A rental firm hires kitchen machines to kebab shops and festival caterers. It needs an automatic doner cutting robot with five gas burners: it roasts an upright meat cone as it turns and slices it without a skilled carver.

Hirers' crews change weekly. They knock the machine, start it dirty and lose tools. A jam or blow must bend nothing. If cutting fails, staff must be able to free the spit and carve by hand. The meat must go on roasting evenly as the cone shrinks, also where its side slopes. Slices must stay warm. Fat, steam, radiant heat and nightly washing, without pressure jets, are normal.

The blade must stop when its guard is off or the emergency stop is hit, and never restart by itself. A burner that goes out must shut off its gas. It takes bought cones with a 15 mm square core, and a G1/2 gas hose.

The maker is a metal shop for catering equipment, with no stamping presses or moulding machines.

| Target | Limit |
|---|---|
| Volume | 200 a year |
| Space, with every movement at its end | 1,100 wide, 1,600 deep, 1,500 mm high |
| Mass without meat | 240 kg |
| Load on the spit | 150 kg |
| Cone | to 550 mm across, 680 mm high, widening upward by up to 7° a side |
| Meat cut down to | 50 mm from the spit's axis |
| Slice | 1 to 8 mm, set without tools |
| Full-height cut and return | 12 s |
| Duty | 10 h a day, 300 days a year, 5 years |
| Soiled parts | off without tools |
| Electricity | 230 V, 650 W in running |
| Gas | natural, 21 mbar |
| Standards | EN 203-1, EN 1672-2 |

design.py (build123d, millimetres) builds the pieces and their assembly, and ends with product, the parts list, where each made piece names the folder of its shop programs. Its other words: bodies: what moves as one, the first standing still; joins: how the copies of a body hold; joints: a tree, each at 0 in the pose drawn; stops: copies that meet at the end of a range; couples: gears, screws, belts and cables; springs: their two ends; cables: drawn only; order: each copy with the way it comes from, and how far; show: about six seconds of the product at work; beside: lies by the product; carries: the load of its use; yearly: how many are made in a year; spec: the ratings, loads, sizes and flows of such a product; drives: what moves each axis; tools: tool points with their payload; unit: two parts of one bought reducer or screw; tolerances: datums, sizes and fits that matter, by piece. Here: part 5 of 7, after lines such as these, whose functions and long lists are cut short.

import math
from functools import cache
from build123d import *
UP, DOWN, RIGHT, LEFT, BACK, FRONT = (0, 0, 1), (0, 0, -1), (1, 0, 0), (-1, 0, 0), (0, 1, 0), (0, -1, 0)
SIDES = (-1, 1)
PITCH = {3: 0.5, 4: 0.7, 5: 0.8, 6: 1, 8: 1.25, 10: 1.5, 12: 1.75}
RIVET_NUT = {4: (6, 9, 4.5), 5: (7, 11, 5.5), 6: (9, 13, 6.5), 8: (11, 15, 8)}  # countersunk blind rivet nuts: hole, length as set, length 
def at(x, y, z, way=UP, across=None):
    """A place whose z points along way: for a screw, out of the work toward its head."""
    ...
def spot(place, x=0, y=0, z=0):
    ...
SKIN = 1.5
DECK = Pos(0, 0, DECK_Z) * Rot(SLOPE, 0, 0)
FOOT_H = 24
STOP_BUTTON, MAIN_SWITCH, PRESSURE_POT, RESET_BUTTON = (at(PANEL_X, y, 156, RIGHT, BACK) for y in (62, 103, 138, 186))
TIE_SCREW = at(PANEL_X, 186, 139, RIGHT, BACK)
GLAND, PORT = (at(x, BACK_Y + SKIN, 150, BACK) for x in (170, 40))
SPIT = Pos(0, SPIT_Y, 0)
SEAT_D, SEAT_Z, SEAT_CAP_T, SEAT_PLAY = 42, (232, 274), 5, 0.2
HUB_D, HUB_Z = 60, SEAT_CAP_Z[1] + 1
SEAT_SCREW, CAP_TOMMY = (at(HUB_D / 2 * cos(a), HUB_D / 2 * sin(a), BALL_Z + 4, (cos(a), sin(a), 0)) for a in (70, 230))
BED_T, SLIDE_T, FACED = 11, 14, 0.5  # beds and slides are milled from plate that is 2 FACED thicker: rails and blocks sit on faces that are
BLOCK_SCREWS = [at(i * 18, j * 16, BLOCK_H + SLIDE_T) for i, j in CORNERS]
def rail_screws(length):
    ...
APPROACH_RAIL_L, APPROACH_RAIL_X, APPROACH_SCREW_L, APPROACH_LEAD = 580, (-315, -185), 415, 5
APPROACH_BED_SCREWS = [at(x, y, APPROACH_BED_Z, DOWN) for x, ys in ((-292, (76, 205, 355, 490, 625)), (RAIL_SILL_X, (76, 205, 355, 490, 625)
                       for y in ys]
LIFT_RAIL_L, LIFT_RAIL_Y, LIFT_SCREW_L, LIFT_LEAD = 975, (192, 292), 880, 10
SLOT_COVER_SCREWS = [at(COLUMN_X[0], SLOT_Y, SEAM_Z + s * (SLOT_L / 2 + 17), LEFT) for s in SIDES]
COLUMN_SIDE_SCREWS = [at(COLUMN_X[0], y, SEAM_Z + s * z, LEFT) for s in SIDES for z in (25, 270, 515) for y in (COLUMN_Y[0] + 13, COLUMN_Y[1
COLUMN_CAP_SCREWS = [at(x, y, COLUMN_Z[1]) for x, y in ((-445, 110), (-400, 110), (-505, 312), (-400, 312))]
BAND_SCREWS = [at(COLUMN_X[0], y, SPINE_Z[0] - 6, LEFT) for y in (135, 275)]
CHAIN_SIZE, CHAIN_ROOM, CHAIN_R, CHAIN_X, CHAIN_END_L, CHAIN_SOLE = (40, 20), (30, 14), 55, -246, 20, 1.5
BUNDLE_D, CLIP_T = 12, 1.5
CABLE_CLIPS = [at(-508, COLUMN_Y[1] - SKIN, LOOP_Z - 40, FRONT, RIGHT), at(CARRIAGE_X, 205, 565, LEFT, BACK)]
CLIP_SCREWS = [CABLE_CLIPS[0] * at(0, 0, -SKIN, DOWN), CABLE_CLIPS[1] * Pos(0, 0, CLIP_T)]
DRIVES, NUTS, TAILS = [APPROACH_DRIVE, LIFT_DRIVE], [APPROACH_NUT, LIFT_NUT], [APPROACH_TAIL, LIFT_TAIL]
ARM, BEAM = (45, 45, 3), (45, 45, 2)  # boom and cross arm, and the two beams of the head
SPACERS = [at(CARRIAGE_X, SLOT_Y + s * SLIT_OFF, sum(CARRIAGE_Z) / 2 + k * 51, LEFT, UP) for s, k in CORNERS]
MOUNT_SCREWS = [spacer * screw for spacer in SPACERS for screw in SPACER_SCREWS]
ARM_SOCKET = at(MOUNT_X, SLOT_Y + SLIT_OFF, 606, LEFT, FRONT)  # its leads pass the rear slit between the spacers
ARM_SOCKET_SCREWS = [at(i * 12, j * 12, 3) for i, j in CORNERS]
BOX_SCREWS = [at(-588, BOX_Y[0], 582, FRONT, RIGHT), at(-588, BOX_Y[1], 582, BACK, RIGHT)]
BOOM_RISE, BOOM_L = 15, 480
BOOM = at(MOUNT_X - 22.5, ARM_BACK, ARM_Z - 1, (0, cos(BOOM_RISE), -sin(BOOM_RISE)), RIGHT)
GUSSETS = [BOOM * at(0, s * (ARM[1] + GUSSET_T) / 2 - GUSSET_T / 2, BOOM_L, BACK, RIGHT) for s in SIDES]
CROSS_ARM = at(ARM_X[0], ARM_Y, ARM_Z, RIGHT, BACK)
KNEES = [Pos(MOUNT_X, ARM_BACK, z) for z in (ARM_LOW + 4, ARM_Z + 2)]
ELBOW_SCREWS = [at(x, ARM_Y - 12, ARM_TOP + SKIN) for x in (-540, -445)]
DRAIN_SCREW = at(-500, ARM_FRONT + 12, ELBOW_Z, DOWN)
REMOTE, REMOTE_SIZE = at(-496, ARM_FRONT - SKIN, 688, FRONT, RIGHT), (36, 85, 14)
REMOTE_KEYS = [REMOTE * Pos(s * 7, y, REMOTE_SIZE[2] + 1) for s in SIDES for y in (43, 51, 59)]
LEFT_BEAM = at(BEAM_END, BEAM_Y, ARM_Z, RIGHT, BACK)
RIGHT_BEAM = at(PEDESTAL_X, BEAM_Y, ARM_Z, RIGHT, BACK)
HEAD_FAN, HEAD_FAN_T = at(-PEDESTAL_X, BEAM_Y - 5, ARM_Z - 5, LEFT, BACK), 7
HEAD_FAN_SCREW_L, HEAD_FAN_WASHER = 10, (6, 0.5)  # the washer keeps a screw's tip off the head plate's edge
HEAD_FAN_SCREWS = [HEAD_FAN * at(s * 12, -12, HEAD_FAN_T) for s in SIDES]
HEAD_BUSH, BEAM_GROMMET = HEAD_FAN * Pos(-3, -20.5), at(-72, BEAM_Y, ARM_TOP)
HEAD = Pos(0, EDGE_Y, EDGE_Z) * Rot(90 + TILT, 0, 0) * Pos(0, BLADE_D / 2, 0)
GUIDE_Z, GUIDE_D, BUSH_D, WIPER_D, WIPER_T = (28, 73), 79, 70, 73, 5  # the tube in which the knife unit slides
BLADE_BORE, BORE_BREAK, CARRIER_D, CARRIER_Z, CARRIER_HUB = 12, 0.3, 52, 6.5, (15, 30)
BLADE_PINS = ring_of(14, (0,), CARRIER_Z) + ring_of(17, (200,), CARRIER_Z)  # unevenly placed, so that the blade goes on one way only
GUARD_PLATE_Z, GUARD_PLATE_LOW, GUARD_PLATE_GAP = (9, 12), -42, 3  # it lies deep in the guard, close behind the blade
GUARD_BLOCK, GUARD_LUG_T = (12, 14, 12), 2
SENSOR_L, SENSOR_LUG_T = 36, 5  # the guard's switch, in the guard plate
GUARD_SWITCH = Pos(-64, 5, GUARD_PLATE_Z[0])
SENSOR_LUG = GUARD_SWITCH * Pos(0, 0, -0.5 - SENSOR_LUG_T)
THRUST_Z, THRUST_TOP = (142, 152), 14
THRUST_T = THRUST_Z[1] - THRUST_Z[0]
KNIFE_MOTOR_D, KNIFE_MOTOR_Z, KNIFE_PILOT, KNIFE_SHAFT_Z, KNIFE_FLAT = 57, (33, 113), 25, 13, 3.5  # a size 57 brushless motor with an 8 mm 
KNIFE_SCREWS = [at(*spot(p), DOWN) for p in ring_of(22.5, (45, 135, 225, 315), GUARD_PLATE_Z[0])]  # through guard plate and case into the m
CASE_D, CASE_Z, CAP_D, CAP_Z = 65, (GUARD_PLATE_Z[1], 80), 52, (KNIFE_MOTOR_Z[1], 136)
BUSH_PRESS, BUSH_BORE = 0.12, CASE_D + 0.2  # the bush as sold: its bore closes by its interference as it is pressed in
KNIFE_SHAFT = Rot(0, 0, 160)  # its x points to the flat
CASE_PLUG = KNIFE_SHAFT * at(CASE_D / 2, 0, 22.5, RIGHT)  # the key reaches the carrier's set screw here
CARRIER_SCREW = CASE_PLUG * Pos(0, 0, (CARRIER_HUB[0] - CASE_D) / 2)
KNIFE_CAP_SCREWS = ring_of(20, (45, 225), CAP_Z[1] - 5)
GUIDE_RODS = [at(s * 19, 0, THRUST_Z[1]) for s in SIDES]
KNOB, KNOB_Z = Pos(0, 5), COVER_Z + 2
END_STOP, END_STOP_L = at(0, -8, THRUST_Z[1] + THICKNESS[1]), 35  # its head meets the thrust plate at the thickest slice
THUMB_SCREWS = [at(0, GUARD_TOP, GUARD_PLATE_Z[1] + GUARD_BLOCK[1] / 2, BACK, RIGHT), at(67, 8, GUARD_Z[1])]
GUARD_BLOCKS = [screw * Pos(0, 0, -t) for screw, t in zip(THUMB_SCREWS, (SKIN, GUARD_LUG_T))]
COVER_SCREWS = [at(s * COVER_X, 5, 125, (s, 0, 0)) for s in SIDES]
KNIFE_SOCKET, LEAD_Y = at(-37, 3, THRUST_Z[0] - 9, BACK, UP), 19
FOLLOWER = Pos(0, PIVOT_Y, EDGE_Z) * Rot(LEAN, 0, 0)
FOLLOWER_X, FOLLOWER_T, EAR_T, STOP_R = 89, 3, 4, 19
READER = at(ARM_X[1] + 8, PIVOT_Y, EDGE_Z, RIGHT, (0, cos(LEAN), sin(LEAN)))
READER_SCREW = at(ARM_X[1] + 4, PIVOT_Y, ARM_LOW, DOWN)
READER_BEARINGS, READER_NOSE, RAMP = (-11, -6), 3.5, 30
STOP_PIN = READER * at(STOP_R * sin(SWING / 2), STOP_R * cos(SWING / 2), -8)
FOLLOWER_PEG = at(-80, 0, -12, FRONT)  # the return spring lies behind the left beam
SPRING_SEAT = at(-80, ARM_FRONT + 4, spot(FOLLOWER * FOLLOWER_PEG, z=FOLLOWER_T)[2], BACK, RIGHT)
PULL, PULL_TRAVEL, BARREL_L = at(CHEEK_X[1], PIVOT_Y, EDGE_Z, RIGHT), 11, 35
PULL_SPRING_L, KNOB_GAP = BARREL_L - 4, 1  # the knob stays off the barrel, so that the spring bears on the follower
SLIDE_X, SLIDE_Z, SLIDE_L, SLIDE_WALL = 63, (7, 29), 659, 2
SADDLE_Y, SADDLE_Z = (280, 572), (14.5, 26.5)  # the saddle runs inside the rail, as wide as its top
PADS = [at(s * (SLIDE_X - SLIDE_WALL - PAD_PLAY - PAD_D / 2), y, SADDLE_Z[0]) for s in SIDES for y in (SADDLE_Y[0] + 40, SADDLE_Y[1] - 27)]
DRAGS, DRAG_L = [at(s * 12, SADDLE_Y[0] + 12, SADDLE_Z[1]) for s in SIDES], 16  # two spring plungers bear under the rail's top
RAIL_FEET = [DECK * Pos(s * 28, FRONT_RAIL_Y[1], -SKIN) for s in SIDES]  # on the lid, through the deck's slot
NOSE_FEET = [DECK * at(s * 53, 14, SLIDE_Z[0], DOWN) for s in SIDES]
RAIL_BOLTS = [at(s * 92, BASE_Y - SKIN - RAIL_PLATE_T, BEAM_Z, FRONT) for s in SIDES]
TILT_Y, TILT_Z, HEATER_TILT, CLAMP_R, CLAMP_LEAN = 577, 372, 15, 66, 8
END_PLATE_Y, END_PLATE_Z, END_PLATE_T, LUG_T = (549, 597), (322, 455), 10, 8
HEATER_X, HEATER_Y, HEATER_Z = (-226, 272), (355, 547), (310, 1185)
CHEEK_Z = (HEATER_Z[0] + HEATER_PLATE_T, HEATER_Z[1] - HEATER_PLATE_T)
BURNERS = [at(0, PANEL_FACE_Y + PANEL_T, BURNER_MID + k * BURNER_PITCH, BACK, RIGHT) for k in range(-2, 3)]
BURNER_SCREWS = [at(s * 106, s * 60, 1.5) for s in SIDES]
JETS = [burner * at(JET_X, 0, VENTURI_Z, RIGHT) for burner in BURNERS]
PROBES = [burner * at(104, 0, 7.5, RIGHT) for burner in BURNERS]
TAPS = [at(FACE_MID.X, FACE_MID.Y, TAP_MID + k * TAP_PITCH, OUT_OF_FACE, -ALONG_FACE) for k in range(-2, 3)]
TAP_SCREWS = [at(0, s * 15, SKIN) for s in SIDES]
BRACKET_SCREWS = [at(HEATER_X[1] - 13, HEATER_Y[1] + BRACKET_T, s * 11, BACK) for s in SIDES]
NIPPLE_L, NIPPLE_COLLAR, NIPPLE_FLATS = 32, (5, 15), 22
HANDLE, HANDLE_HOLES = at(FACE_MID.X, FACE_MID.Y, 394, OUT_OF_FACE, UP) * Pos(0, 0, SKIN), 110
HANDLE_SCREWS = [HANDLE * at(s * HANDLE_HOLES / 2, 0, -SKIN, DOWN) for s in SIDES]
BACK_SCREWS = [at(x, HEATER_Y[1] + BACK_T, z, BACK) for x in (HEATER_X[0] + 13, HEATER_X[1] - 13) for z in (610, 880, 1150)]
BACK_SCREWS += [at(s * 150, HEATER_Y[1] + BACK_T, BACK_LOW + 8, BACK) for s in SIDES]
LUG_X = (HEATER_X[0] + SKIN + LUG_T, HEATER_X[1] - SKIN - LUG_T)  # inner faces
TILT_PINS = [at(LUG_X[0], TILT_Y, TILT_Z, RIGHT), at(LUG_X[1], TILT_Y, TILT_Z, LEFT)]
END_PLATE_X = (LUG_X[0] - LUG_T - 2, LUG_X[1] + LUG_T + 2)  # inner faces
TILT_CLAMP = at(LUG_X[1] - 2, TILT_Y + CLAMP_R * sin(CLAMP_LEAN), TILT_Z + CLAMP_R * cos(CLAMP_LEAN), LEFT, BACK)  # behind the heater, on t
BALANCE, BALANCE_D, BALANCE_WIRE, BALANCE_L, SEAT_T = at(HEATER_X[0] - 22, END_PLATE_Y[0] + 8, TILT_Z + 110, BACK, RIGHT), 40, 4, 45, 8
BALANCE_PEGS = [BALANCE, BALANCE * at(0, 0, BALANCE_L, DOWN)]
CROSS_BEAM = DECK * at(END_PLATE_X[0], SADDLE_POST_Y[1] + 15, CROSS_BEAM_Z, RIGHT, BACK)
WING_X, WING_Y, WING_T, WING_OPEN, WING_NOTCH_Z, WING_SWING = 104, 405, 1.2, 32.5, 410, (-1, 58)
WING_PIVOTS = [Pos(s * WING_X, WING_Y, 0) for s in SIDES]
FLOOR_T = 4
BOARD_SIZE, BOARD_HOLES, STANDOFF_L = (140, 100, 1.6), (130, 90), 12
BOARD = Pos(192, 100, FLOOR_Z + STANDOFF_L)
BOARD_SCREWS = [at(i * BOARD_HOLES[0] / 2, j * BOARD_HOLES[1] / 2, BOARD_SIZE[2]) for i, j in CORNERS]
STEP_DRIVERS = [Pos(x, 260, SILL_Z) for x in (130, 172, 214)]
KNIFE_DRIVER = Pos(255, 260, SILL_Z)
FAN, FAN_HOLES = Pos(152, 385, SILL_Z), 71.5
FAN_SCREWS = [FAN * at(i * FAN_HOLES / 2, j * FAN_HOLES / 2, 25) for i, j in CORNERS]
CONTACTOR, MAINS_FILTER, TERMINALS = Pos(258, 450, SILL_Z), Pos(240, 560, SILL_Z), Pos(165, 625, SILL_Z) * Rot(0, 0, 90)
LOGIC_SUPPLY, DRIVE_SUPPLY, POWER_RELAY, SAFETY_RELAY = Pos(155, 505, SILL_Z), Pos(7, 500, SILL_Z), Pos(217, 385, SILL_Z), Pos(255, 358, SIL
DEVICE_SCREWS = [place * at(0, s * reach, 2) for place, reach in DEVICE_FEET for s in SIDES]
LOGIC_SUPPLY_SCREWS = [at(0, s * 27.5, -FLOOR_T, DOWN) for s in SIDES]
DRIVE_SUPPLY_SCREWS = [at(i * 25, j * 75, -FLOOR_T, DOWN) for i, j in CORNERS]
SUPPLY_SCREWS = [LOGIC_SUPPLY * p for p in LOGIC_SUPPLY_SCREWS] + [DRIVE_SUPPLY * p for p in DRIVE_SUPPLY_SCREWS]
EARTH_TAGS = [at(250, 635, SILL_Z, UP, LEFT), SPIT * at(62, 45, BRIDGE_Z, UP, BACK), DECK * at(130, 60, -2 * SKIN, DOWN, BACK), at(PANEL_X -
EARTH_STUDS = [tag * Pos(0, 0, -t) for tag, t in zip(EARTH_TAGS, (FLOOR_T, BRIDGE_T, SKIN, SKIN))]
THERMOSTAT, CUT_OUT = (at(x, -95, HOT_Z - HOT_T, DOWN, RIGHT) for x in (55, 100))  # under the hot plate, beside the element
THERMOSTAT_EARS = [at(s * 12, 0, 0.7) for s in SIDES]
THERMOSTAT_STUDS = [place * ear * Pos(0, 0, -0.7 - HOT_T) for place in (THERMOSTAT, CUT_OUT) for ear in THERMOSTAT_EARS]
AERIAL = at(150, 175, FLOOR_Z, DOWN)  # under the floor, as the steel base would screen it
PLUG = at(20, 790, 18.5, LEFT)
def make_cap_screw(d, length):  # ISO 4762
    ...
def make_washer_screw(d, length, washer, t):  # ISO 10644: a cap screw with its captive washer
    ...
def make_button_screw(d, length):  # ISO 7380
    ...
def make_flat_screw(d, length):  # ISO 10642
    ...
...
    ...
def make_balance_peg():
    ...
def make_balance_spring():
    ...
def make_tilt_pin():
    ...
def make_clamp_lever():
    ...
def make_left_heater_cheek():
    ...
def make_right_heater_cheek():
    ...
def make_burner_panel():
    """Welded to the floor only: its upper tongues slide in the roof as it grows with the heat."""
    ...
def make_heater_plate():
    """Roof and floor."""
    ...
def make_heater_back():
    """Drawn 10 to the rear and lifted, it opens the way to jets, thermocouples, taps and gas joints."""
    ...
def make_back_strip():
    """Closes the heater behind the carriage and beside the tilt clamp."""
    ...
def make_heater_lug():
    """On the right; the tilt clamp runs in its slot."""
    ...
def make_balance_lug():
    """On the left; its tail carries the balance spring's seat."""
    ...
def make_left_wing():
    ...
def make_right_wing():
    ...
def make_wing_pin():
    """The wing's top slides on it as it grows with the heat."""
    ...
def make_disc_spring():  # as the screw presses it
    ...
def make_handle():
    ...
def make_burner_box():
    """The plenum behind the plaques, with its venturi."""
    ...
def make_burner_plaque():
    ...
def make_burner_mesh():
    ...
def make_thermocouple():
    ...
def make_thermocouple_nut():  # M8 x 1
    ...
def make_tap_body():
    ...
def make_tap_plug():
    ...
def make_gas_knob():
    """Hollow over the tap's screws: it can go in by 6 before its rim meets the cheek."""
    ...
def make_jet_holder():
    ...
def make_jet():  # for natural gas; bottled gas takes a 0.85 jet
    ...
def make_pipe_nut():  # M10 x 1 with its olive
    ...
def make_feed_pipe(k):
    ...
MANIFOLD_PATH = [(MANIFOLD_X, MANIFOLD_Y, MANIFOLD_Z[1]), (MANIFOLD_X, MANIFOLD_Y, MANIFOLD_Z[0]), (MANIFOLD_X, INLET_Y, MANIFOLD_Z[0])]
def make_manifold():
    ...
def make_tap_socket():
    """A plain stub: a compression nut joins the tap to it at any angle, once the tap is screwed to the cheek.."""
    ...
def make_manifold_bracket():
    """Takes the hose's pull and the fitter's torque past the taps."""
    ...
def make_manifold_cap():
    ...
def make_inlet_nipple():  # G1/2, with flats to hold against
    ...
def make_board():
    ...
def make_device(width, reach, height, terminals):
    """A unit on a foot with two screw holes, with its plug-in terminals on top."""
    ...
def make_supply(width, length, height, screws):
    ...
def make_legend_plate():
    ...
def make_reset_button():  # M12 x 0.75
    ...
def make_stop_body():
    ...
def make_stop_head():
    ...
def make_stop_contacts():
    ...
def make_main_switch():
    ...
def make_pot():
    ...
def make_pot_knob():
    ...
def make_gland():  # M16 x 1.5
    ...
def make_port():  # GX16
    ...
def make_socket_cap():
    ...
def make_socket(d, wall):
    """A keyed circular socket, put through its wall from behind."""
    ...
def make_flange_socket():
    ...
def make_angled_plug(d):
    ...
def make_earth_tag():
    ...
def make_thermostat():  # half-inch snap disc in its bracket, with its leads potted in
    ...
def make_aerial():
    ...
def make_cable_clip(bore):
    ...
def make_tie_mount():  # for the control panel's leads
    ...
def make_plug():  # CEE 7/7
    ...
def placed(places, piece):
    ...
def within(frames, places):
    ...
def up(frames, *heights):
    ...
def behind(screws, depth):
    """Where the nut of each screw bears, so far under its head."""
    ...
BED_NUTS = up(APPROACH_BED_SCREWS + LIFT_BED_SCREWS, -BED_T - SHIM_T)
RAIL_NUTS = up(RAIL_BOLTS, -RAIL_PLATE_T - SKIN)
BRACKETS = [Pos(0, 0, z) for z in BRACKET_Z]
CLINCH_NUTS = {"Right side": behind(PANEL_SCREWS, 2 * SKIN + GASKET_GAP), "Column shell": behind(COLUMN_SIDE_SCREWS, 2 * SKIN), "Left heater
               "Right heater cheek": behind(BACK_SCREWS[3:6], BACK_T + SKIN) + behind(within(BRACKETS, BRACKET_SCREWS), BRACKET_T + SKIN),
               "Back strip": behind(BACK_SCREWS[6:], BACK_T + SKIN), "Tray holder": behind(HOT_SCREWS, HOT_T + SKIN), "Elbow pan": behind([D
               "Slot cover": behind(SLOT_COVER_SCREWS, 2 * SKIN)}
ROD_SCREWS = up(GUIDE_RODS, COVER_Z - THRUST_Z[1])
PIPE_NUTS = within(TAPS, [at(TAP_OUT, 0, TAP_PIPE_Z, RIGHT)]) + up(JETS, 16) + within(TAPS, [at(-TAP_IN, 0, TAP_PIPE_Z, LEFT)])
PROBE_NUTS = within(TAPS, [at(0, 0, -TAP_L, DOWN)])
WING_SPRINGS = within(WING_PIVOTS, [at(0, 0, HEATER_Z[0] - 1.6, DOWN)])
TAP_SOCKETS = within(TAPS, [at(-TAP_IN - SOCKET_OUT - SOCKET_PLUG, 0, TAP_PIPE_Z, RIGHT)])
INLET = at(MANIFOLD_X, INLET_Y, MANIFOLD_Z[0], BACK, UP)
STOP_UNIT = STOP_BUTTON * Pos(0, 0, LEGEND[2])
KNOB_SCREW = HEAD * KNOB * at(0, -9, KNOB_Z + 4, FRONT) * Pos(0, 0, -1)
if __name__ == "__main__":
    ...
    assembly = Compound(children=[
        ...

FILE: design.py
        make_upper_column_side(),  # Upper column side
        make_slot_cover(),  # Slot cover
        *placed(COLUMN_SIDE_SCREWS + SLOT_COVER_SCREWS, make_button_screw(4, 8)),  # Column screw
        make_column_cap(),  # Column cap
        *placed(COLUMN_CAP_SCREWS, make_button_screw(5, 10)),  # Cap screw
        make_column_band(),  # Column band
        *placed(BAND_SCREWS, make_button_screw(5, 10)),  # Band screw

        make_carriage_plate(),  # Carriage plate
        *placed(SPACERS, make_arm_spacer()),  # Arm spacer
        make_arm_mount(),  # Arm mount
        ARM_SOCKET * make_flange_socket(),  # Arm socket
        *placed(within([ARM_SOCKET], ARM_SOCKET_SCREWS), make_cap_screw(3, 8)),  # Arm socket screw
        ARM_SOCKET * make_angled_plug(24),  # Arm plug
        *placed(MOUNT_SCREWS, make_cap_screw(5, 55)),  # Mount screw
        *placed(BOX_SCREWS, make_box_lug()),  # Box lug
        make_carriage_box(),  # Carriage box
        *placed(BOX_SCREWS, make_button_screw(5, 8)),  # Box screw
        BOOM * make_boom(),  # Boom
        BOOM * Pos(0, 0, BOOM_L) * make_boom_cap(),  # Boom cap
        *placed(GUSSETS, make_boom_gusset()),  # Boom gusset
        CROSS_ARM * make_cross_arm(),  # Cross arm
        make_elbow_pan(),  # Elbow pan
        *placed(KNEES, make_elbow_knee()),  # Elbow knee
        DRAIN_SCREW * make_cap_screw(4, 6),  # Drain screw
        make_elbow_cover(),  # Elbow cover
        *placed(ELBOW_SCREWS, make_button_screw(4, 12)),  # Elbow screw
        *placed(up(ELBOW_SCREWS, -SKIN), make_rivet_nut(4)),  # Elbow nut
        REMOTE * make_remote_holder(),  # Remote holder
        REMOTE * make_remote(),  # Remote
        *placed(REMOTE_KEYS, make_remote_key()),  # Remote key
        LEFT_BEAM * make_left_beam(),  # Left beam
        RIGHT_BEAM * make_right_beam(),  # Right beam
        LEFT_BEAM * make_head_filter(),  # Head filter
        LEFT_BEAM * make_air_grille(),  # Air grille
        HEAD_BUSH * make_cable_bush(8, 6.2, 11),  # Cable bush
        BEAM_GROMMET * make_grommet(3, 6, BEAM[2]),  # Beam grommet
        HEAD_FAN * make_fan(30, HEAD_FAN_T, 24, 3.2),  # Head fan
        *placed(HEAD_FAN_SCREWS, make_washer_screw(3, HEAD_FAN_SCREW_L, *HEAD_FAN_WASHER)),  # Head fan screw
        HEAD * make_pedestal(),  # Pedestal
        HEAD * KNIFE_SOCKET * make_socket_tab(),  # Socket tab
        HEAD * KNIFE_SOCKET * make_socket(12, 3),  # Knife socket
        HEAD * KNIFE_SOCKET * make_nut(12, 14, 3),  # Knife socket nut
        HEAD * KNIFE_SOCKET * make_angled_plug(12),  # Knife plug
        HEAD * make_head_plate(),  # Head plate
        HEAD * make_thrust_plate(),  # Thrust plate
        HEAD * make_motor_cover(),  # Motor cover
        *placed(within([HEAD], COVER_SCREWS + ROD_SCREWS), make_button_screw(3, 6)),  # Cover screw
        HEAD * make_guard_plate(),  # Guard plate
        *placed(within([HEAD], GUARD_BLOCKS), make_guard_block()),  # Guard block
        HEAD * make_guard(),  # Guard
        HEAD * THUMB_SCREWS[1] * make_guard_lug(),  # Guard lug
        HEAD * SENSOR_LUG * make_sensor_lug(),  # Sensor lug
        HEAD * SENSOR_LUG * make_pin(6, SENSOR_LUG_T),  # Guard magnet
        HEAD * GUARD_SWITCH * make_switch(SENSOR_L),  # Guard switch
        HEAD * GUARD_SWITCH * Pos(0, 0, GUARD_PLATE_Z[1] - GUARD_PLATE_Z[0]) * make_nut(8, 13, 4),  # Guard switch nut
        *placed(within([HEAD], THUMB_SCREWS), make_thumb_screw()),  # Thumb screw
        HEAD * make_guide_tube(),  # Guide tube
        HEAD * Pos(0, 0, GUIDE_Z[0] + WIPER_T) * make_ring(BUSH_BORE, BUSH_D + BUSH_PRESS, GUIDE_Z[1] - GUIDE_Z[0] - WIPER_T),  # Guide bush
        HEAD * Pos(0, 0, GUIDE_Z[0]) * make_ring(CASE_D - 0.1, WIPER_D + 0.15, WIPER_T),  # Knife wiper
        *placed(within([HEAD], GUIDE_RODS), make_guide_rod()),  # Guide rod
        HEAD * KNOB * make_thickness_screw(),  # Thickness screw
        HEAD * KNOB * Pos(0, 0, THRUST_Z[1]) * make_ring(8.4, 14, 0.7),  # Thickness washer
        HEAD * KNOB * Pos(0, 0, THRUST_Z[0] - 0.7) * make_circlip(6, 12, 0.7),  # Thickness clip
        HEAD * KNOB * Pos(0, 0, KNOB_Z) * make_thickness_knob(),  # Thickness knob
        KNOB_SCREW * make_set_screw(3, 5),  # Knob screw
        HEAD * make_knife_case(),  # Knife case
        HEAD * CASE_PLUG * Pos(0, 0, -1) * make_set_screw(5, 8),  # Case plug
        HEAD * make_deflector(),  # Deflector
        HEAD * make_knife_cap(),  # Knife cap
        *placed(within([HEAD], KNIFE_CAP_SCREWS), make_cap_screw(4, 25)),  # Knife cap screw
        HEAD * END_STOP * make_cap_screw(5, END_STOP_L),  # End stop screw
        HEAD * Pos(0, 0, CASE_Z[0]) * make_ring(CARRIER_HUB[0], 26, 7),  # Knife seal
        HEAD * make_knife_stator(),  # Knife stator

        HEAD * KNIFE_SHAFT * make_knife_rotor(),  # Knife rotor
        *placed(within([HEAD], KNIFE_SCREWS), make_flat_screw(4, 35)),  # Knife motor screw
        HEAD * make_blade_carrier(),  # Blade carrier
        HEAD * CARRIER_SCREW * make_set_screw(4, 4),  # Carrier screw
        *placed(up(within([HEAD], BLADE_PINS), 0.3 - CARRIER_Z), make_pin(4, 6)),  # Blade pin
        HEAD * make_blade(),  # Blade
        HEAD * make_blade_screw(),  # Blade screw
        make_left_cheek(),  # Left cheek
        make_right_cheek(),  # Right cheek
        make_side_guard(),  # Side guard
        FOLLOWER * make_follower(),  # Follower
        FOLLOWER * at(-FOLLOWER_X - EAR_T, 0, 0, RIGHT, BACK) * make_left_ear(),  # Left ear
        FOLLOWER * at(FOLLOWER_X, 0, 0, RIGHT, BACK) * make_right_ear(),  # Right ear
        STOP_PIN * make_pin(4, 18),  # Stop pin
        SPRING_SEAT * make_spring_seat(),  # Spring seat
        SPRING_SEAT * Pos(0, 0, -4) * make_pin(4, 16),  # Spring guide
        FOLLOWER * FOLLOWER_PEG * make_pin(4, 6),  # Spring peg
        SPRING_SEAT * make_return_spring(),  # Return spring
        READER * make_reader_housing(),  # Reader housing
        READER_SCREW * make_set_screw(4, 4),  # Reader screw
        READER * make_reader_shaft(),  # Reader shaft
        READER * Pos(0, 0, READER_NOSE - 4) * make_ring(10, 16, 4),  # Reader seal
        READER * Pos(0, 0, READER_BEARINGS[0] - 0.7) * make_circlip(6, 12, 0.7),  # Reader clip
        *placed(up([READER], *READER_BEARINGS), make_inner_ring(8, 16, 5)),  # Reader inner ring
        *placed(up([READER], *READER_BEARINGS), make_outer_ring(8, 16, 5)),  # Reader outer ring
        READER * Pos(0, 0, -19.5) * make_pin(6, 2.5),  # Reader magnet
        READER * Pos(0, 0, -28) * make_pin(17.95, 8),  # Angle sensor
        PULL * make_pull_barrel(),  # Pull barrel
        PULL * make_pull_pin(),  # Pull pin
        PULL * make_pull_spring(),  # Pull spring
        PULL * Pos(0, 0, BARREL_L + KNOB_GAP) * make_ball_knob(),  # Ball knob

        DECK * make_heater_rail(),  # Heater rail
        DECK * make_rail_floor(),  # Rail floor
        DECK * SPIT * Pos(0, 0, SLIDE_Z[0] + SLIDE_WALL) * make_rail_collar(),  # Rail collar
        *placed(RAIL_FEET, make_rail_foot()),  # Rail foot
        *placed(NOSE_FEET, make_nose_foot()),  # Nose foot
        make_rail_plate(),  # Rail plate
        *placed(RAIL_BOLTS, make_cap_screw(8, 25)),  # Rail bolt
        *placed(RAIL_NUTS, make_rivet_nut(8)),  # Rail nut
        *placed(within([DECK], DRAGS), make_drag_case()),  # Drag plunger
        *placed(up(within([DECK], DRAGS), SLIDE_Z[1] - SLIDE_WALL - SADDLE_Z[1] - 6), make_pin(4, 6)),  # Drag nose
        DECK * make_saddle(),  # Saddle
        *placed(within([DECK], PADS), make_slide_pad()),  # Slide pad
        DECK * make_saddle_post(),  # Saddle post
        CROSS_BEAM * make_cross_beam(),  # Cross beam
        Pos(END_PLATE_X[0] - END_PLATE_T, 0) * make_left_end_plate(),  # Left end plate
        Pos(END_PLATE_X[1], 0) * make_right_end_plate(),  # Right end plate
        *placed(TILT_PINS, make_tilt_pin()),  # Tilt pin
        *placed(up(TILT_PINS, -LUG_T - 2), make_ring(10.5, 20, 2)),  # Tilt washer
        TILT_CLAMP * make_clamp_lever(),  # Clamp lever
        *placed(up([TILT_CLAMP], -LUG_T - 4, -2), make_ring(8.4, 24, 2)),  # Clamp washer
        make_left_heater_cheek(),  # Left heater cheek
        make_right_heater_cheek(),  # Right heater cheek
        make_burner_panel(),  # Burner panel
        *placed([Pos(0, 0, HEATER_Z[0]), Pos(0, 0, CHEEK_Z[1])], make_heater_plate()),  # Heater plate
        make_heater_back(),  # Heater back
        make_back_strip(),  # Back strip
        *placed(BACK_SCREWS, make_button_screw(4, 8)),  # Back screw
        Pos(LUG_X[1], 0) * make_heater_lug(),  # Heater lug
        Pos(LUG_X[0] - LUG_T, 0) * make_balance_lug(),  # Balance lug
        make_fixed_seat(),  # Fixed seat
        make_moving_seat(),  # Moving seat
        *placed(BALANCE_PEGS, make_balance_peg()),  # Balance peg
        BALANCE * make_balance_spring(),  # Balance spring
        WING_PIVOTS[0] * make_left_wing(),  # Left wing
        WING_PIVOTS[1] * make_right_wing(),  # Right wing
        *placed(up(WING_PIVOTS, HEATER_Z[1]), make_wing_pin()),  # Wing pin
        *placed([pivot * at(0, 0, CHEEK_Z[1] - 0.85, UP, (0, s, 0)) for s, pivot in zip(SIDES, WING_PIVOTS)], make_circlip(5, 11, 0.7)),  # Wing clip
        *placed(up(WING_SPRINGS, 0.8), make_button_screw(6, 16)),  # Wing screw
        *placed(up(WING_PIVOTS, CHEEK_Z[0]) + up(WING_PIVOTS, HEATER_Z[0] - 1.6), make_ring(6.4, 12, 1.6)),  # Wing washer
        *placed(WING_SPRINGS, make_disc_spring()),  # Wing spring
        *placed(up(WING_PIVOTS, CHEEK_Z[0] + 1.6 + WING_T), make_nut(6, 10, 6)),  # Wing nut
        HANDLE * make_handle(),  # Handle
        *placed(HANDLE_SCREWS, make_button_screw(6, 10)),  # Handle screw
        *placed(BURNERS, make_burner_box()),  # Burner box
        *placed(within(BURNERS, [Rot(0, 0, 0), Rot(0, 0, 180)]), make_burner_plaque()),  # Burner plaque
        *placed(BURNERS, make_burner_mesh()),  # Burner mesh
        *placed(within(BURNERS, BURNER_SCREWS), make_button_screw(4, 6)),  # Burner screw
        *placed(PROBES, make_thermocouple()),  # Thermocouple
        *placed(PROBE_NUTS, make_thermocouple_nut()),  # Thermocouple nut
        *placed(TAPS, make_tap_body()),  # Tap body
        *placed(TAPS, make_tap_plug()),  # Tap plug
        *placed(within(TAPS, TAP_SCREWS), make_button_screw(4, 6)),  # Tap screw
        *placed(TAPS, make_gas_knob()),  # Gas knob
        *placed(JETS, make_jet_holder()),  # Jet holder
        *placed(JETS, make_jet()),  # Jet
        *placed(PIPE_NUTS, make_pipe_nut()),  # Pipe nut
        make_feed_pipe(0),  # Feed pipe A
        make_feed_pipe(1),  # Feed pipe B
        make_feed_pipe(2),  # Feed pipe C
        make_feed_pipe(3),  # Feed pipe D
        make_feed_pipe(4),  # Feed pipe E
        make_manifold(),  # Manifold
        *placed(BRACKETS, make_manifold_bracket()),  # Manifold bracket
        *placed(within(BRACKETS, BRACKET_SCREWS), make_button_screw(4, 8)),  # Bracket screw
        *placed(TAP_SOCKETS, make_tap_socket()),  # Tap socket
        Pos(MANIFOLD_PATH[0]) * make_manifold_cap(),  # Manifold cap
        INLET * make_inlet_nipple(),  # Inlet nipple

        BOARD * make_board(),  # Controller board
        *placed(up(within([BOARD], BOARD_SCREWS), -BOARD_SIZE[2] - STANDOFF_L), make_ring(3, 4.2, STANDOFF_L)),  # Standoff
        *placed(within([BOARD], BOARD_SCREWS), make_button_screw(3, 6)),  # Board screw
        *placed(STEP_DRIVERS, make_device(34, 54, 75, (-30, 0, 30))),  # Stepper driver
        KNIFE_DRIVER * make_device(34, 46, 60, (-24, 0, 24)),  # Knife driver
        CONTACTOR * make_device(36, 40, 62, (-22, 22)),  # Contactor
        POWER_RELAY * make_device(22.5, 35, 55, (-18, 18)),  # Power relay
        SAFETY_RELAY * make_device(22.5, 35, 90, (-19, 0, 19)),  # Safety relay
        MAINS_FILTER * make_device(50, 38, 30, (-20, 20)),  # Mains filter
        TERMINALS * make_device(36, 45, 30, (-28, -9, 10, 29)),  # Terminal block
        *placed(DEVICE_SCREWS, make_button_screw(4, 6)),  # Device screw
        LOGIC_SUPPLY * make_supply(82, 99, 30, LOGIC_SUPPLY_SCREWS),  # Logic supply
        DRIVE_SUPPLY * make_supply(124, 225, 41, DRIVE_SUPPLY_SCREWS),  # Drive supply
        *placed(SUPPLY_SCREWS, make_button_screw(4, 8)),  # Supply screw
        FAN * make_fan(80, 25, FAN_HOLES, 4.3),  # Base fan
        *placed(FAN_SCREWS, make_cap_screw(4, 30)),  # Fan screw
        *placed(EARTH_STUDS, make_pin(4, 12)),  # Earth stud
        *placed(EARTH_TAGS, make_earth_tag()),  # Earth tag
        *placed(up(EARTH_TAGS, 0.8), make_nut(4, 7, 3.2)),  # Earth nut
        THERMOSTAT * make_thermostat(),  # Thermostat
        CUT_OUT * make_thermostat(),  # Thermal cut-out
        *placed(THERMOSTAT_STUDS, make_pin(3, 8)),  # Thermostat stud
        *placed(within([THERMOSTAT, CUT_OUT], THERMOSTAT_EARS), make_nut(3, 5.5, 2.4)),  # Thermostat nut
        AERIAL * make_aerial(),  # Aerial
        *placed(behind([AERIAL], FLOOR_T), make_nut(12, 17, 4)),  # Aerial nut
        *placed(CABLE_CLIPS, make_cable_clip(BUNDLE_D)),  # Head cable clip
        *placed(CLIP_SCREWS, make_button_screw(5, 10)),  # Clip screw
        CABLE_CLIPS[0] * Pos(0, 0, CLIP_T) * make_nut(5, 8, 6.2),  # Clip nut
        *placed(behind([TIE_SCREW], SKIN), make_tie_mount()),  # Tie mount
        TIE_SCREW * make_button_screw(3, 6),  # Tie screw
        STOP_BUTTON * make_legend_plate(),  # Legend plate
        STOP_UNIT * make_stop_body(),  # Stop body
        STOP_UNIT * make_stop_head(),  # Stop head
        STOP_UNIT * make_stop_contacts(),  # Stop contacts
        STOP_BUTTON * Pos(0, 0, -SKIN - 5) * make_ring(22, 29.5, 5),  # Stop nut
        RESET_BUTTON * make_reset_button(),  # Reset button
        *placed(behind([RESET_BUTTON], SKIN), make_nut(12, 14, 2)),  # Reset nut
        MAIN_SWITCH * make_main_switch(),  # Main switch
        PRESSURE_POT * make_pot(),  # Pressure pot
        PRESSURE_POT * make_nut(10, 13, 2),  # Pot nut
        PRESSURE_POT * make_pot_knob(),  # Pot knob
        GLAND * make_gland(),  # Gland
        *placed(behind([GLAND], SKIN), make_nut(16, 22, 5)),  # Gland nut
        PORT * make_port(),  # Service socket
        *placed(behind([PORT], SKIN), make_nut(16, 19, 3)),  # Socket nut
        PORT * make_socket_cap(),  # Socket cap
        PLUG * make_plug(),  # Plug
    ])

STAINLESS, FREE_STAINLESS, ALUMINIUM, STEEL, BRONZE = "stainless steel 304", "stainless steel 303", "aluminium 6061-T6", "mild steel S235", "phosphor bronze"
HARD_STAINLESS = "stainless steel 420"
AFT, FORE = tuple(Plane(HEAD).z_dir), tuple(-Plane(HEAD).z_dir)  # along the knife's axis, away from the meat and toward it
HEAD_UP, HEAD_DOWN, DECK_UP, DECK_BACK = tuple(Plane(HEAD).y_dir), tuple(-Plane(HEAD).y_dir), tuple(Plane(DECK).z_dir), tuple(Plane(DECK).y_dir)
TAP_OUTWARD, TAP_ALONG = tuple(Plane(TAPS[0]).z_dir), tuple(Plane(TAPS[0]).x_dir)
FEED_PIPES = [f"Feed pipe {letter}" for letter in "ABCDE"]


def made(material, finish, *names, **more):
    return {name: {"folder": name.lower().replace(" ", "_"), "material": material, "finish": finish, **more} for name in names}


def standard(kind, *names, **more):
    return {name: {"bought": kind, **more} for name in names}


def unit(name, kind, material, finish, grams, **more):
    return {name: {"bought": kind, "material": material, "finish": finish, "grams": grams, **more}}


def thread(male, d, pitch, z0, z1, place=Location()):
    return {"male": male, "d": d, "pitch": pitch, "from": spot(place, z=z0), "to": spot(place, z=z1)}


def tapped(places, d, start, depth):
    return [thread(False, d, PITCH[d], -start, -start - depth, place) for place in places]


def rivet_nut(name, d, grams):
    _, length, threaded = RIVET_NUT[d]
    return unit(name, f"blind rivet nut M{d}, countersunk head, sheet 1.5-4.5, A2", STAINLESS, "stainless steel", grams, threads=tapped([Location()], d, length - threaded, threaded))


def copies(name, *numbers):
    """copies("Pin", 3) is Pin-1 to Pin-3, copies("Pin", 4, 6) is Pin-4 to Pin-6."""
    first, last = numbers if len(numbers) == 2 else (1, numbers[0])
    return [f"{name}-{k}" for k in range(first, last + 1)]


def clinched(*sheets):
    """The clinch nuts in these sheets."""
    owners = [sheet for sheet, places in CLINCH_NUTS.items() for _ in places]
    return [f"Clinch nut-{k}" for k, sheet in enumerate(owners, 1) if sheet in sheets]


def first(*names):
    return [name if name[-1].isdigit() or name[0] == "@" else f"{name}-1" for name in names]


def joined(how, one, *others):
    return [[*first(one, other), how] for other in others]


def paired(how, ones, others):
    return [[one, other, how] for one, other in zip(ones, others)]


def put(way, travel, *names, **more):
    return {"put": first(*names), "from": way, "travel": travel, **more}


def led(path, *names, **more):
    return {"put": first(*names), "path": path, **more}


def group(name, start, *steps):
    return {"group": name, "steps": [{"put": first(*start)}, *steps]}


def along(way, length):
    return tuple(Vector(way) * length)


def driven(name, places, travel, number=1):
    """Screws or nuts, each along its own axis; one step for each direction."""
    ways = {}
    for k, place in enumerate(places, number):
        ways.setdefault(tuple(round(c, 4) + 0 for c in Plane(place).z_dir), []).append(f"{name}-{k}")
    return [put(way, travel, *names) for way, names in ways.items()]


def screw_drive(k, axis, length, *motor):
    """The ball screw with its bearings and motor."""
    frame = DRIVES[k - 1]
    out, back = tuple(Plane(frame).z_dir), tuple(-Plane(frame).z_dir)
    return group(
        f"{axis} drive", [f"{axis} ball screw", f"{axis} ball nut"],
        put(back, length, f"{axis} nut plate"),
        put(out, 30, *copies("Nut screw", 4 * k - 3, 4 * k)),
        put(back, 70, f"Bearing retainer-{k}"),
        *[put(back, 70, f"Thrust inner ring-{n}", f"Thrust outer ring-{n}") for n in (2 * k - 1, 2 * k)],
        put(back, 70, f"Drive block-{k}"),
        put(out, 20, *copies("Retainer screw", 4 * k - 3, 4 * k)),
        *[put(back, 80, name) for name in (f"Bearing spacer-{k}", f"Bearing nut-{k}", f"{axis} coupling")],
        put(back, 40, *motor),
        put(back, 130, *copies("Motor screw", 4 * k - 3, 4 * k)),
        put(out, 25, f"Tail inner ring-{k}", f"Tail outer ring-{k}"),
        put(out, 25, f"Tail circlip-{k}"),
        put(out, 25, f"Tail block-{k}"),
        put(out, 50, f"Home switch-{k}"),
        put(out, 20, f"Switch nut-{k}"))


def burners(name, low, high):
    """Burners low to high, with their jets and thermocouples."""
    boxes = copies("Burner box", low, high) + copies("Burner plaque", 2 * low - 1, 2 * high) + copies("Burner mesh", low, high)
    return [group(f"jets of the {name}", copies("Jet holder", low, high), put(LEFT, 20, *copies("Jet", low, high))),
            group(name, boxes, put(RIGHT, 40, *copies("Thermocouple", low, high)), put(RIGHT, 30, f"@jets of the {name}"))]


FRAME_NUT_TUBES = first(*[name for k, sill in ((1, "Left sill"), (2, "Right sill")) for name in (*2 * [f"Front upright-{k}"], f"Top rail-{k}", f"Rear upright-{k}", sill)],  # sides
                        *2 * ["Front sill"], *2 * ["Rear beam"], *2 * ["Rear sill", "Rear beam"],  # lid, rear cover
                        *copies("Top rail", 2), *2 * ["Front upright-1"], *2 * ["Front upright-2"],  # catches, tray holder
                        "Front sill", *2 * ["Floor sill"], *2 * ["Right sill"], "Rear sill")  # floor
BED_NUT_TUBES = first(*5 * ["Left sill"], *5 * ["Rail sill"], *3 * ["Bed sill"], *8 * ["Spine"])
APPROACH_BED_HOLES, BED_HOLES = len(APPROACH_BED_SCREWS), len(BED_NUTS)
APPROACH_RAIL_SCREWS = 2 * len(rail_screws(APPROACH_RAIL_L))
SHEET_PIECES = ["Top arm cap", "Lid", "Left side", "Right side", "Rear cover", "Cable post", "Tray bar", "Filter holder", "Control panel", "Deck", "Left catch", "Right catch",
                "Tray holder", "Tray runner", "Tray", "Strainer", "Spit bridge", "Meat plate", "Bearing retainer", "Column shell",
                "Lower column side", "Upper column side", "Slot cover", "Column cap", "Column band", "Arm mount", "Box lug", "Carriage box", "Elbow pan", "Elbow cover", "Remote holder", "Pedestal", "Motor cover", "Guard",
                "Left cheek", "Right cheek", "Side guard", "Follower", "Left ear", "Right ear", "Spring seat", "Heater rail", "Rail floor", "Rail plate",
                "Saddle post", "Left heater cheek", "Right heater cheek", "Burner panel", "Heater plate", "Heater back", "Heater lug", "Left wing", "Right wing",
                "Manifold cap", "Partition", "Drip edge", "Left tray side", "Right tray side", "Cable duct", "Head plate", "Guard lug", "Deflector", "Socket tab", "Balance lug", "Fixed seat", "Moving seat", "Manifold bracket",
                "Boom cap", "Boom gusset", "Elbow knee", "Axis pan", "Vent hood", "Back strip", "Sensor lug"]
TUBE_PIECES = ["Left sill", "Right sill", "Front sill", "Rear sill", "Rail sill", "Bed sill", "Floor sill", "Front upright", "Rear upright", "Top rail", "Front rail", "Corner post",
               "Rear beam", "Post", "Brace", "Top run", "Top arm", "Deck collar", "Spit bar", "Boom", "Cross arm", "Left beam", "Right beam", "Cross beam",
               "Manifold", "Rail collar", "Deck kerb", "Foot lug", "Arm spacer"]
MOTOR = "closed-loop stepper motor NEMA 23, 3 N m, 4.2 A, with encoder"
BRAKE_MOTOR = MOTOR + " and 24 V power-off brake, 2 N m"
WORM_REDUCER = "worm reducer size 040, 50:1, 18 mm hollow shaft, NEMA 23 flange"
APPROACH_BALL_SCREW = f"ball screw and nut 16 x {APPROACH_LEAD}, thread {APPROACH_SCREW_L} long, 13.5 kN"
LIFT_BALL_SCREW = f"ball screw and nut 16 x {LIFT_LEAD}, thread {LIFT_SCREW_L} long, 10.8 kN"
KNIFE_MOTOR = "brushless motor 57 x 80, 48 V 130 W, 3000 rpm, 0.42 N m, 8 mm shaft with flat, Hall sensors"
BURNER = "ceramic infrared gas burner 2.66 kW"
GAS_TAP = "gas tap M10x1, flame failure"
STOP = "emergency stop switch for a 22.3 hole, 40 mm mushroom, 2 NC, IP65"
LEVELLER = "swivel levelling foot, stainless M10 x 50 stud on a 50 mm pad"
TRAY_HEATER = "tubular heater 230 V 250 W, M14x1.5 bushes"
RADIO = "radio remote control 433 MHz, 6 keys"
PLUNGER = "spring plunger M8 x 16, stainless, rounded bronze nose, 55 N"
DRAG_CHAIN = f"drag chain {CHAIN_ROOM[0]} x {CHAIN_ROOM[1]} inside, bend radius {CHAIN_R}, 17 links of 20, opening, with end brackets and strain relief combs"

pieces = {
    **made(STAINLESS, "stainless steel", *SHEET_PIECES, *TUBE_PIECES, "Foot boss", "Slinger", "Spit foot", "Spit tip", "Holder plate", "Holder pin", "Pull barrel",
           "Rail foot", "Nose foot", "Guide tube", "Wing pin", "Tap socket", "Balance peg"),
    **made(STAINLESS, "stainless steel", "Inlet nipple", threads=[thread(True, 20.955, 1.814, NIPPLE_COLLAR[1] + 3, NIPPLE_L)]),
    **made(HARD_STAINLESS, "stainless steel", "Seat cap", threads=tapped([SEAT_SCREW], 5, 0, (HUB_D - SEAT_D) / 2)),
    **made(FREE_STAINLESS, "stainless steel", "Holder sleeve", "Bearing spacer", "Thickness knob", "Reader housing", "Reader shaft", "Pull pin"),
    **made(STAINLESS, "stainless steel", "Return spring", "Pull spring", "Balance spring"),
    **made(STAINLESS, "stainless steel", "Guard plate", threads=[thread(False, 8, 1, 0, GUARD_PLATE_Z[1] - GUARD_PLATE_Z[0], GUARD_SWITCH)]),
    **made(STAINLESS, "stainless steel", "Guard block", threads=tapped([Location()], 5, 0, GUARD_BLOCK[2])),
    **made(FREE_STAINLESS, "stainless steel", "Thumb screw", threads=[thread(True, 5, 0.8, -1.3, -10)]),
    **made(STAINLESS, "stainless steel", "Thrust plate", threads=tapped(GUIDE_RODS, 8, 0, THRUST_T)),
    **made(FREE_STAINLESS, "stainless steel", "Guide rod", threads=[thread(True, 8, 1.25, -1.6, -THRUST_T - 1)]),
    **made(FREE_STAINLESS, "stainless steel", "Thickness screw", threads=[thread(True, 8, 1, CAP_Z[1] - 17, THRUST_Z[0] - 2)]),
    **made(FREE_STAINLESS, "stainless steel", "Blade carrier", threads=[thread(False, 6, 1, 0.3, KNIFE_SHAFT_Z), *tapped([CARRIER_SCREW], 4, 0, 3.5)]),
    **made(FREE_STAINLESS, "stainless steel", "Blade screw", threads=[thread(True, 6, 1, 1.6, 11)]),
    **made(STAINLESS, "stainless steel", "Left end plate", "Right end plate", threads=tapped([at(END_PLATE_T, TILT_Y, TILT_Z, RIGHT)], 8, 0, END_PLATE_T)),
    **made(FREE_STAINLESS, "stainless steel", "Tilt pin", threads=[thread(True, 8, 1.25, -LUG_T - 3.6, -LUG_T - END_PLATE_T - 2.7)]),
    **made(HARD_STAINLESS, "stainless steel", "Blade", "Spit shaft", "Spit cone"),
    **made(ALUMINIUM, "aluminium", "Floor", "Spit housing", "Approach bed", "Lift bed", "Approach nut plate", "Lift nut plate", "Drive block", "Tail block", "Carriage plate"),
    **made(ALUMINIUM, "aluminium", "Knife case", threads=tapped([CASE_PLUG], 5, 0, (CASE_D - KNIFE_PILOT) / 2)),
    **made("aluminium 5052-H32", "aluminium", "Hot plate"),
    **made("PTFE", "white plastic", "Slide pad"),
    **made(ALUMINIUM, "aluminium", "Knife cap", threads=[thread(False, 8, 1, *CAP_Z, KNOB), thread(False, 5, 0.8, *CAP_Z, Pos(0, END_STOP.position.Y))]),
    **made(STEEL, "zinc steel", "Foot plate", "Spine", "Spine flange", "Spine top"),
    **made(BRONZE, "bronze", "Holder bush"),
    **made(STAINLESS, "stainless steel", "Saddle", threads=tapped(DRAGS, 8, 0, SADDLE_Z[1] - SADDLE_Z[0])),
    **made("copper", "copper", *FEED_PIPES),
    **made("silicone", "#c8402c rubber", "Panel gasket"),
    **made("FR4", "green plastic", "Controller board"),

    # The screws of the knife head, the column and the drives are set with thread locker, and the gas threads with gas sealant
    **standard("ISO7380 M3x6", "Cover screw", "Board screw", "Tie screw", finish="stainless steel"),
    **standard("ISO7380 M4x6", "Filter screw", "Burner screw", "Tap screw", "Device screw", "Duct screw", finish="stainless steel"),
    **standard("ISO7380 M4x8", "Panel screw", "Column screw", "Back screw", "Supply screw", "Hot plate screw", "Bracket screw", "Pan screw", finish="stainless steel"),
    **standard("ISO7380 M4x12", "Elbow screw", finish="stainless steel"),
    **standard("ISO7380 M5x8", "Box screw", finish="stainless steel"),
    **standard("ISO7380 M5x10", "Shell screw", "Cap screw", "Band screw", "Clip screw", finish="stainless steel"),
    **standard("ISO7380 M5x16", "Lid screw", "Side screw", "Rear screw", "Floor screw", "Catch screw", finish="stainless steel"),
    **standard("ISO7380 M5x20", "Tray screw", finish="stainless steel"),
    **standard("ISO7380 M6x10", "Handle screw", finish="stainless steel"),
    **standard("ISO7380 M6x16", "Wing screw", finish="stainless steel"),
    **standard("ISO10642 M6x20", "Holder screw", finish="stainless steel"),
    **standard("ISO10642 M4x35", "Knife motor screw", finish="stainless steel"),
    **standard("ISO4762 M3x8", "Arm socket screw", finish="stainless steel"),
    **standard("ISO4762 M4x6", "Drain screw", finish="stainless steel"),
    **standard("ISO4762 M4x10", "Retainer screw"),
    **standard("ISO4762 M4x16", "Chain screw", finish="stainless steel"),
    **standard("ISO4762 M4x20", "Chain end screw", finish="stainless steel"),
    **standard("ISO4762 M4x25", "Knife cap screw", finish="stainless steel"),

    **standard("ISO4762 M4x30", "Fan screw"),
    **standard("ISO4762 M5x16", "Motor screw"),
    **standard("ISO4762 M5x18", "Block screw"),
    **standard("ISO4762 M5x20", "Rail screw", "Nut screw"),
    **standard("ISO4762 M5x35", "End stop screw", finish="stainless steel"),
    **standard("ISO4762 M5x55", "Mount screw", finish="stainless steel"),
    **standard("ISO10642 M6x25", "Bed screw"),
    **standard("ISO4762 M6x20", "Drive screw", "Tail screw"),
    **standard("ISO4762 M6x25", "Housing screw", "Link screw"),
    **standard("ISO4762 M8x25", "Rail bolt", finish="stainless steel"),
    **standard("ISO4762 M8x25", "Flange screw"),
    **standard("ISO4762 M8x50", "Buffer screw"),
    **standard("ISO4026 M3x5", "Knob screw", finish="stainless steel"),
    **standard("ISO4026 M4x4", "Reader screw", "Carrier screw", finish="stainless steel"),
    **standard("ISO4026 M5x8", "Seat screw", "Case plug", finish="stainless steel"),
    **standard("ISO4032 M3", "Thermostat nut", finish="stainless steel"),
    **standard("ISO4032 M4", "Earth nut"),
    **standard("ISO7040 M5", "Clip nut", finish="stainless steel"),
    **standard("ISO4035 M8x1", "Switch nut", "Zone nut"),
    **standard("ISO4035 M8x1", "Guard switch nut", finish="stainless steel"),
    **standard("ISO4035 M10", "Foot nut", finish="stainless steel"),
    **standard("ISO4035 M14x1.5", "Element nut", finish="stainless steel"),
    **standard("ISO7089 M6", "Wing washer", finish="stainless steel"),
    **standard("ISO7089 M10", "Tilt washer", finish="stainless steel"),
    **standard("DIN6799 5", "Wing clip", finish="stainless steel"),
    **standard("DIN6799 6", "Thickness clip", "Reader clip", finish="stainless steel"),
    **standard("ISO2338 4x16", "Spring guide", finish="stainless steel"),
    **standard("ISO2338 8x20", "Flange dowel"),
    **standard("ISO2338 4x6", "Blade pin", "Spring peg", finish="stainless steel"),
    **standard("ISO2338 6x12", "Datum pin", finish="stainless steel"),
    **standard("BALL 10", "Drive ball", finish="stainless steel"),
    **standard("BALL 8", "Centre ball", finish="stainless steel"),
    **standard("ORING 38x2", "Slinger seal", material="rubber FKM"),
    **standard("CLINCH M4", "Clinch nut", material=HARD_STAINLESS, finish="stainless steel"),  # the hardened kind, which clinches into 304 sheet
    **standard("STANDOFF M3x12", "Standoff"),
    **standard("STUD M4x12", "Earth stud", material=HARD_STAINLESS, finish="stainless steel"),  # hardened, as the clinch nuts
    **standard("STUD M3x8", "Thermostat stud", finish="stainless steel"),
    **standard("MAGNET 6x2.5", "Reader magnet"),
    **standard("GLAND M16", "Gland", finish="black plastic"),
    **standard("BEARING 6000", "Tail inner ring", "Tail outer ring"),
    **standard("BEARING 6005", "Spit inner ring", "Spit outer ring"),

    **rivet_nut("Elbow nut", 4, 1.1),
    **rivet_nut("Frame nut", 5, 1.6),
    **rivet_nut("Bed nut", 6, 3.4),
    **rivet_nut("Holder nut", 6, 3.4),
    **rivet_nut("Rail nut", 8, 5.3),
    **unit("Thrust inner ring", "angular contact ball bearing 7001, 12 x 28 x 8", "bearing steel 100Cr6", "steel", 7),
    **unit("Thrust outer ring", "angular contact ball bearing 7001, 12 x 28 x 8", "bearing steel 100Cr6", "steel", 17),
    **unit("Taper cone", "taper roller bearing 32005 X (25 x 47 x 15)", "bearing steel 100Cr6", "steel", 40),
    **unit("Taper cup", "taper roller bearing 32005 X (25 x 47 x 15)", "bearing steel 100Cr6", "steel", 75),
    **unit("Spit seal", "shaft seal 30 x 47 x 7, FKM", "rubber FKM", "black rubber", 12),
    **unit("Knife seal", "shaft seal 15 x 26 x 7, FKM", "rubber FKM", "black rubber", 5),
    **unit("Spit circlip", "shaft circlip DIN 471 25 x 1.2", "spring steel", "blackened steel", 2, flexible=True),
    **unit("Tail circlip", "shaft circlip DIN 471 10 x 1", "spring steel", "blackened steel", 0.4, flexible=True),
    **unit("Thickness washer", "light wave washer 8.4 x 14, 25 N at 0.7 high", "stainless spring steel 301", "stainless steel", 0.2),
    **unit("Guide bush", "polymer plain bearing 65 x 70 x 40, bore E10 once pressed in, food grade, runs dry", "acetal (POM)", "white plastic", 30),
    **unit("Stop pin", "hardened dowel pin ISO 8734 4 x 18", "stainless steel 420", "stainless steel", 1.8),
    **unit("Knife wiper", "rod wiper 65 x 73 x 5, food-grade FKM", "rubber FKM", "black rubber", 8),
    **unit("Reader inner ring", "stainless ball bearing S688-2RS, 8 x 16 x 5, food-grade grease", HARD_STAINLESS, "stainless steel", 1.2),
    **unit("Reader outer ring", "stainless ball bearing S688-2RS, 8 x 16 x 5, food-grade grease", HARD_STAINLESS, "stainless steel", 2.6),
    **unit("Reader seal", "shaft seal 10 x 16 x 4 without spring, FKM", "rubber FKM", "black rubber", 1.3),
    **unit("Drag plunger", PLUNGER, "stainless steel 303", "stainless steel", 4, threads=[thread(True, 8, 1.25, 0, -DRAG_L)]),
    **unit("Drag nose", PLUNGER, BRONZE, "bronze", 0.7),
    **unit("Bed shim", "laminated peel shim 6.6 x 18 x 0.5, layers of 0.05", STAINLESS, "stainless steel", 0.9),
    **unit("Side seal", "self-adhesive closed-cell NBR sealing strip 15 x 2.2", "foam", "black rubber", 4),
    **unit("Partition grommet", "membrane grommet for a 32 hole", "rubber NBR", "black rubber", 3),
    **unit("Lead gland", "cable gland M16x1.5, IP68, with its O-ring and a silicone insert for two 3 mm leads", "brass C360", "nickel", 22, threads=[thread(True, 16, 1.5, 0, -8)]),
    **unit("Lead gland nut", "gland lock nut M16x1.5, 19 across", "brass C360", "nickel", 3, threads=[thread(False, 16, 1.5, 0, 3)]),
    **unit("Element seal", "sealing ring DIN 7603 A 14 x 20 x 1.5", "copper", "copper", 2),
    **unit("Hot plate seal", "self-adhesive closed-cell silicone sponge strip 12 x 2.2, 200 C", "foam", "#b8452c rubber", 8),
    **unit("Arm socket", "keyed flange socket M24x1.5, 4 poles of 20 A and 16 signal poles, IP67", "zinc", "nickel", 40, threads=[thread(True, 24, 1.5, 4, 14)]),
    **unit("Arm plug", "keyed angled plug M24x1.5, 4 poles of 20 A and 16 signal poles, IP67", "zinc", "nickel", 60, threads=[thread(False, 24, 1.5, 6, 14)]),
    **unit("Knife socket", "keyed hybrid panel socket M12x1, 3 poles of 16 A and 5 signal poles, IP67", "zinc", "nickel", 12, threads=[thread(True, 12, 1, -3, 14)]),
    **unit("Knife socket nut", "panel nut M12x1, 14 across", "brass C360", "nickel", 1.4, threads=[thread(False, 12, 1, 0, 3)]),
    **unit("Knife plug", "keyed angled hybrid plug M12x1, 3 poles of 16 A and 5 signal poles, IP67", "zinc", "nickel", 18, threads=[thread(False, 12, 1, 6, 14)]),
    **unit("Cable bush", "snap bush for an 8 mm hole in 3 mm sheet, bore 6.2", "PA6", "black plastic", 0.1),
    **unit("Beam grommet", "grommet for a 6 hole in 2 mm sheet, bore 3", "rubber NBR", "black rubber", 0.3),
    **unit("Guard switch", "coded magnetic safety switch M8x1 x 36, 2 NO contacts, 24 V, IP69K", STAINLESS, "stainless steel", 11, threads=[thread(True, 8, 1, 0, SENSOR_L)]),
    **unit("Guard magnet", "coded actuator 6 x 5 for a magnetic safety switch, encapsulated", STAINLESS, "stainless steel", 1),
    **unit("Air grille", "ribbed, slotted insert for 45 x 2 square tube", "LDPE", "black plastic", 4),
    **unit("Clamp washer", "large washer ISO 7093 M8, 8.4 x 24 x 2", STAINLESS, "stainless steel", 6),
    **unit("Spit key", "parallel key DIN 6885 A 6 x 6 x 50", "steel C45", "steel", 14),
    **unit("Foot pad", LEVELLER, "PA6", "black plastic", 20),
    **unit("Foot stud", LEVELLER, STAINLESS, "stainless steel", 45, threads=[thread(True, 10, 1.5, FOOT_H, FOOT_H + 50)]),
    **unit("Approach rail", f"profile rail size 20, {APPROACH_RAIL_L} long", "bearing steel 100Cr6", "steel", 1280),
    **unit("Lift rail", f"profile rail size 20, {LIFT_RAIL_L} long", "bearing steel 100Cr6", "steel", 2150),
    **unit("Rail block", "ball carriage for profile rail size 20, 17.8 kN, with double seals, scrapers and a food-grade oil cartridge", "bearing steel 100Cr6", "steel", 300, threads=tapped(BLOCK_SCREWS, 5, SLIDE_T, 6)),
    **unit("Approach ball screw", APPROACH_BALL_SCREW, "steel C45", "steel", 640, threads=[thread(True, 12, 1, -36, -21)]),
    **unit("Approach ball nut", APPROACH_BALL_SCREW, "bearing steel 100Cr6", "steel", 190),
    **unit("Lift ball screw", LIFT_BALL_SCREW, "steel C45", "steel", 1300, threads=[thread(True, 12, 1, -36, -21)]),
    **unit("Lift ball nut", LIFT_BALL_SCREW, "bearing steel 100Cr6", "steel", 230),
    **unit("Bearing nut", "bearing lock nut M12x1, 19 x 8, with locking screw", "steel C45", "blackened steel", 12, threads=[thread(False, 12, 1, 0, 8)]),
    **unit("Approach coupling", "friction slip coupling 26 x 35, clamp hubs 8 and 10, set to 0.25 N m", ALUMINIUM, "aluminium", 50),
    **unit("Lift coupling", "friction slip coupling 26 x 35, clamp hubs 8 and 10, set to 1.25 N m", ALUMINIUM, "aluminium", 50),
    **unit("Buffer", "polyurethane sleeve 26 x 19 x 40, stretched over its post", "TPU", "#c9a23a plastic", 11),
    **unit("Buffer post", "spacer sleeve 20 x 8.4 x 40", STEEL, "zinc steel", 80),
    **unit("Motor stator", MOTOR, "steel", "black paint", 1250),
    **unit("Motor rotor", MOTOR, "steel", "steel", 400),
    **unit("Lift motor stator", BRAKE_MOTOR, "steel", "black paint", 1250),
    **unit("Lift motor rotor", BRAKE_MOTOR, "steel", "steel", 400),
    **unit("Lift brake", BRAKE_MOTOR, "steel", "black paint", 330),
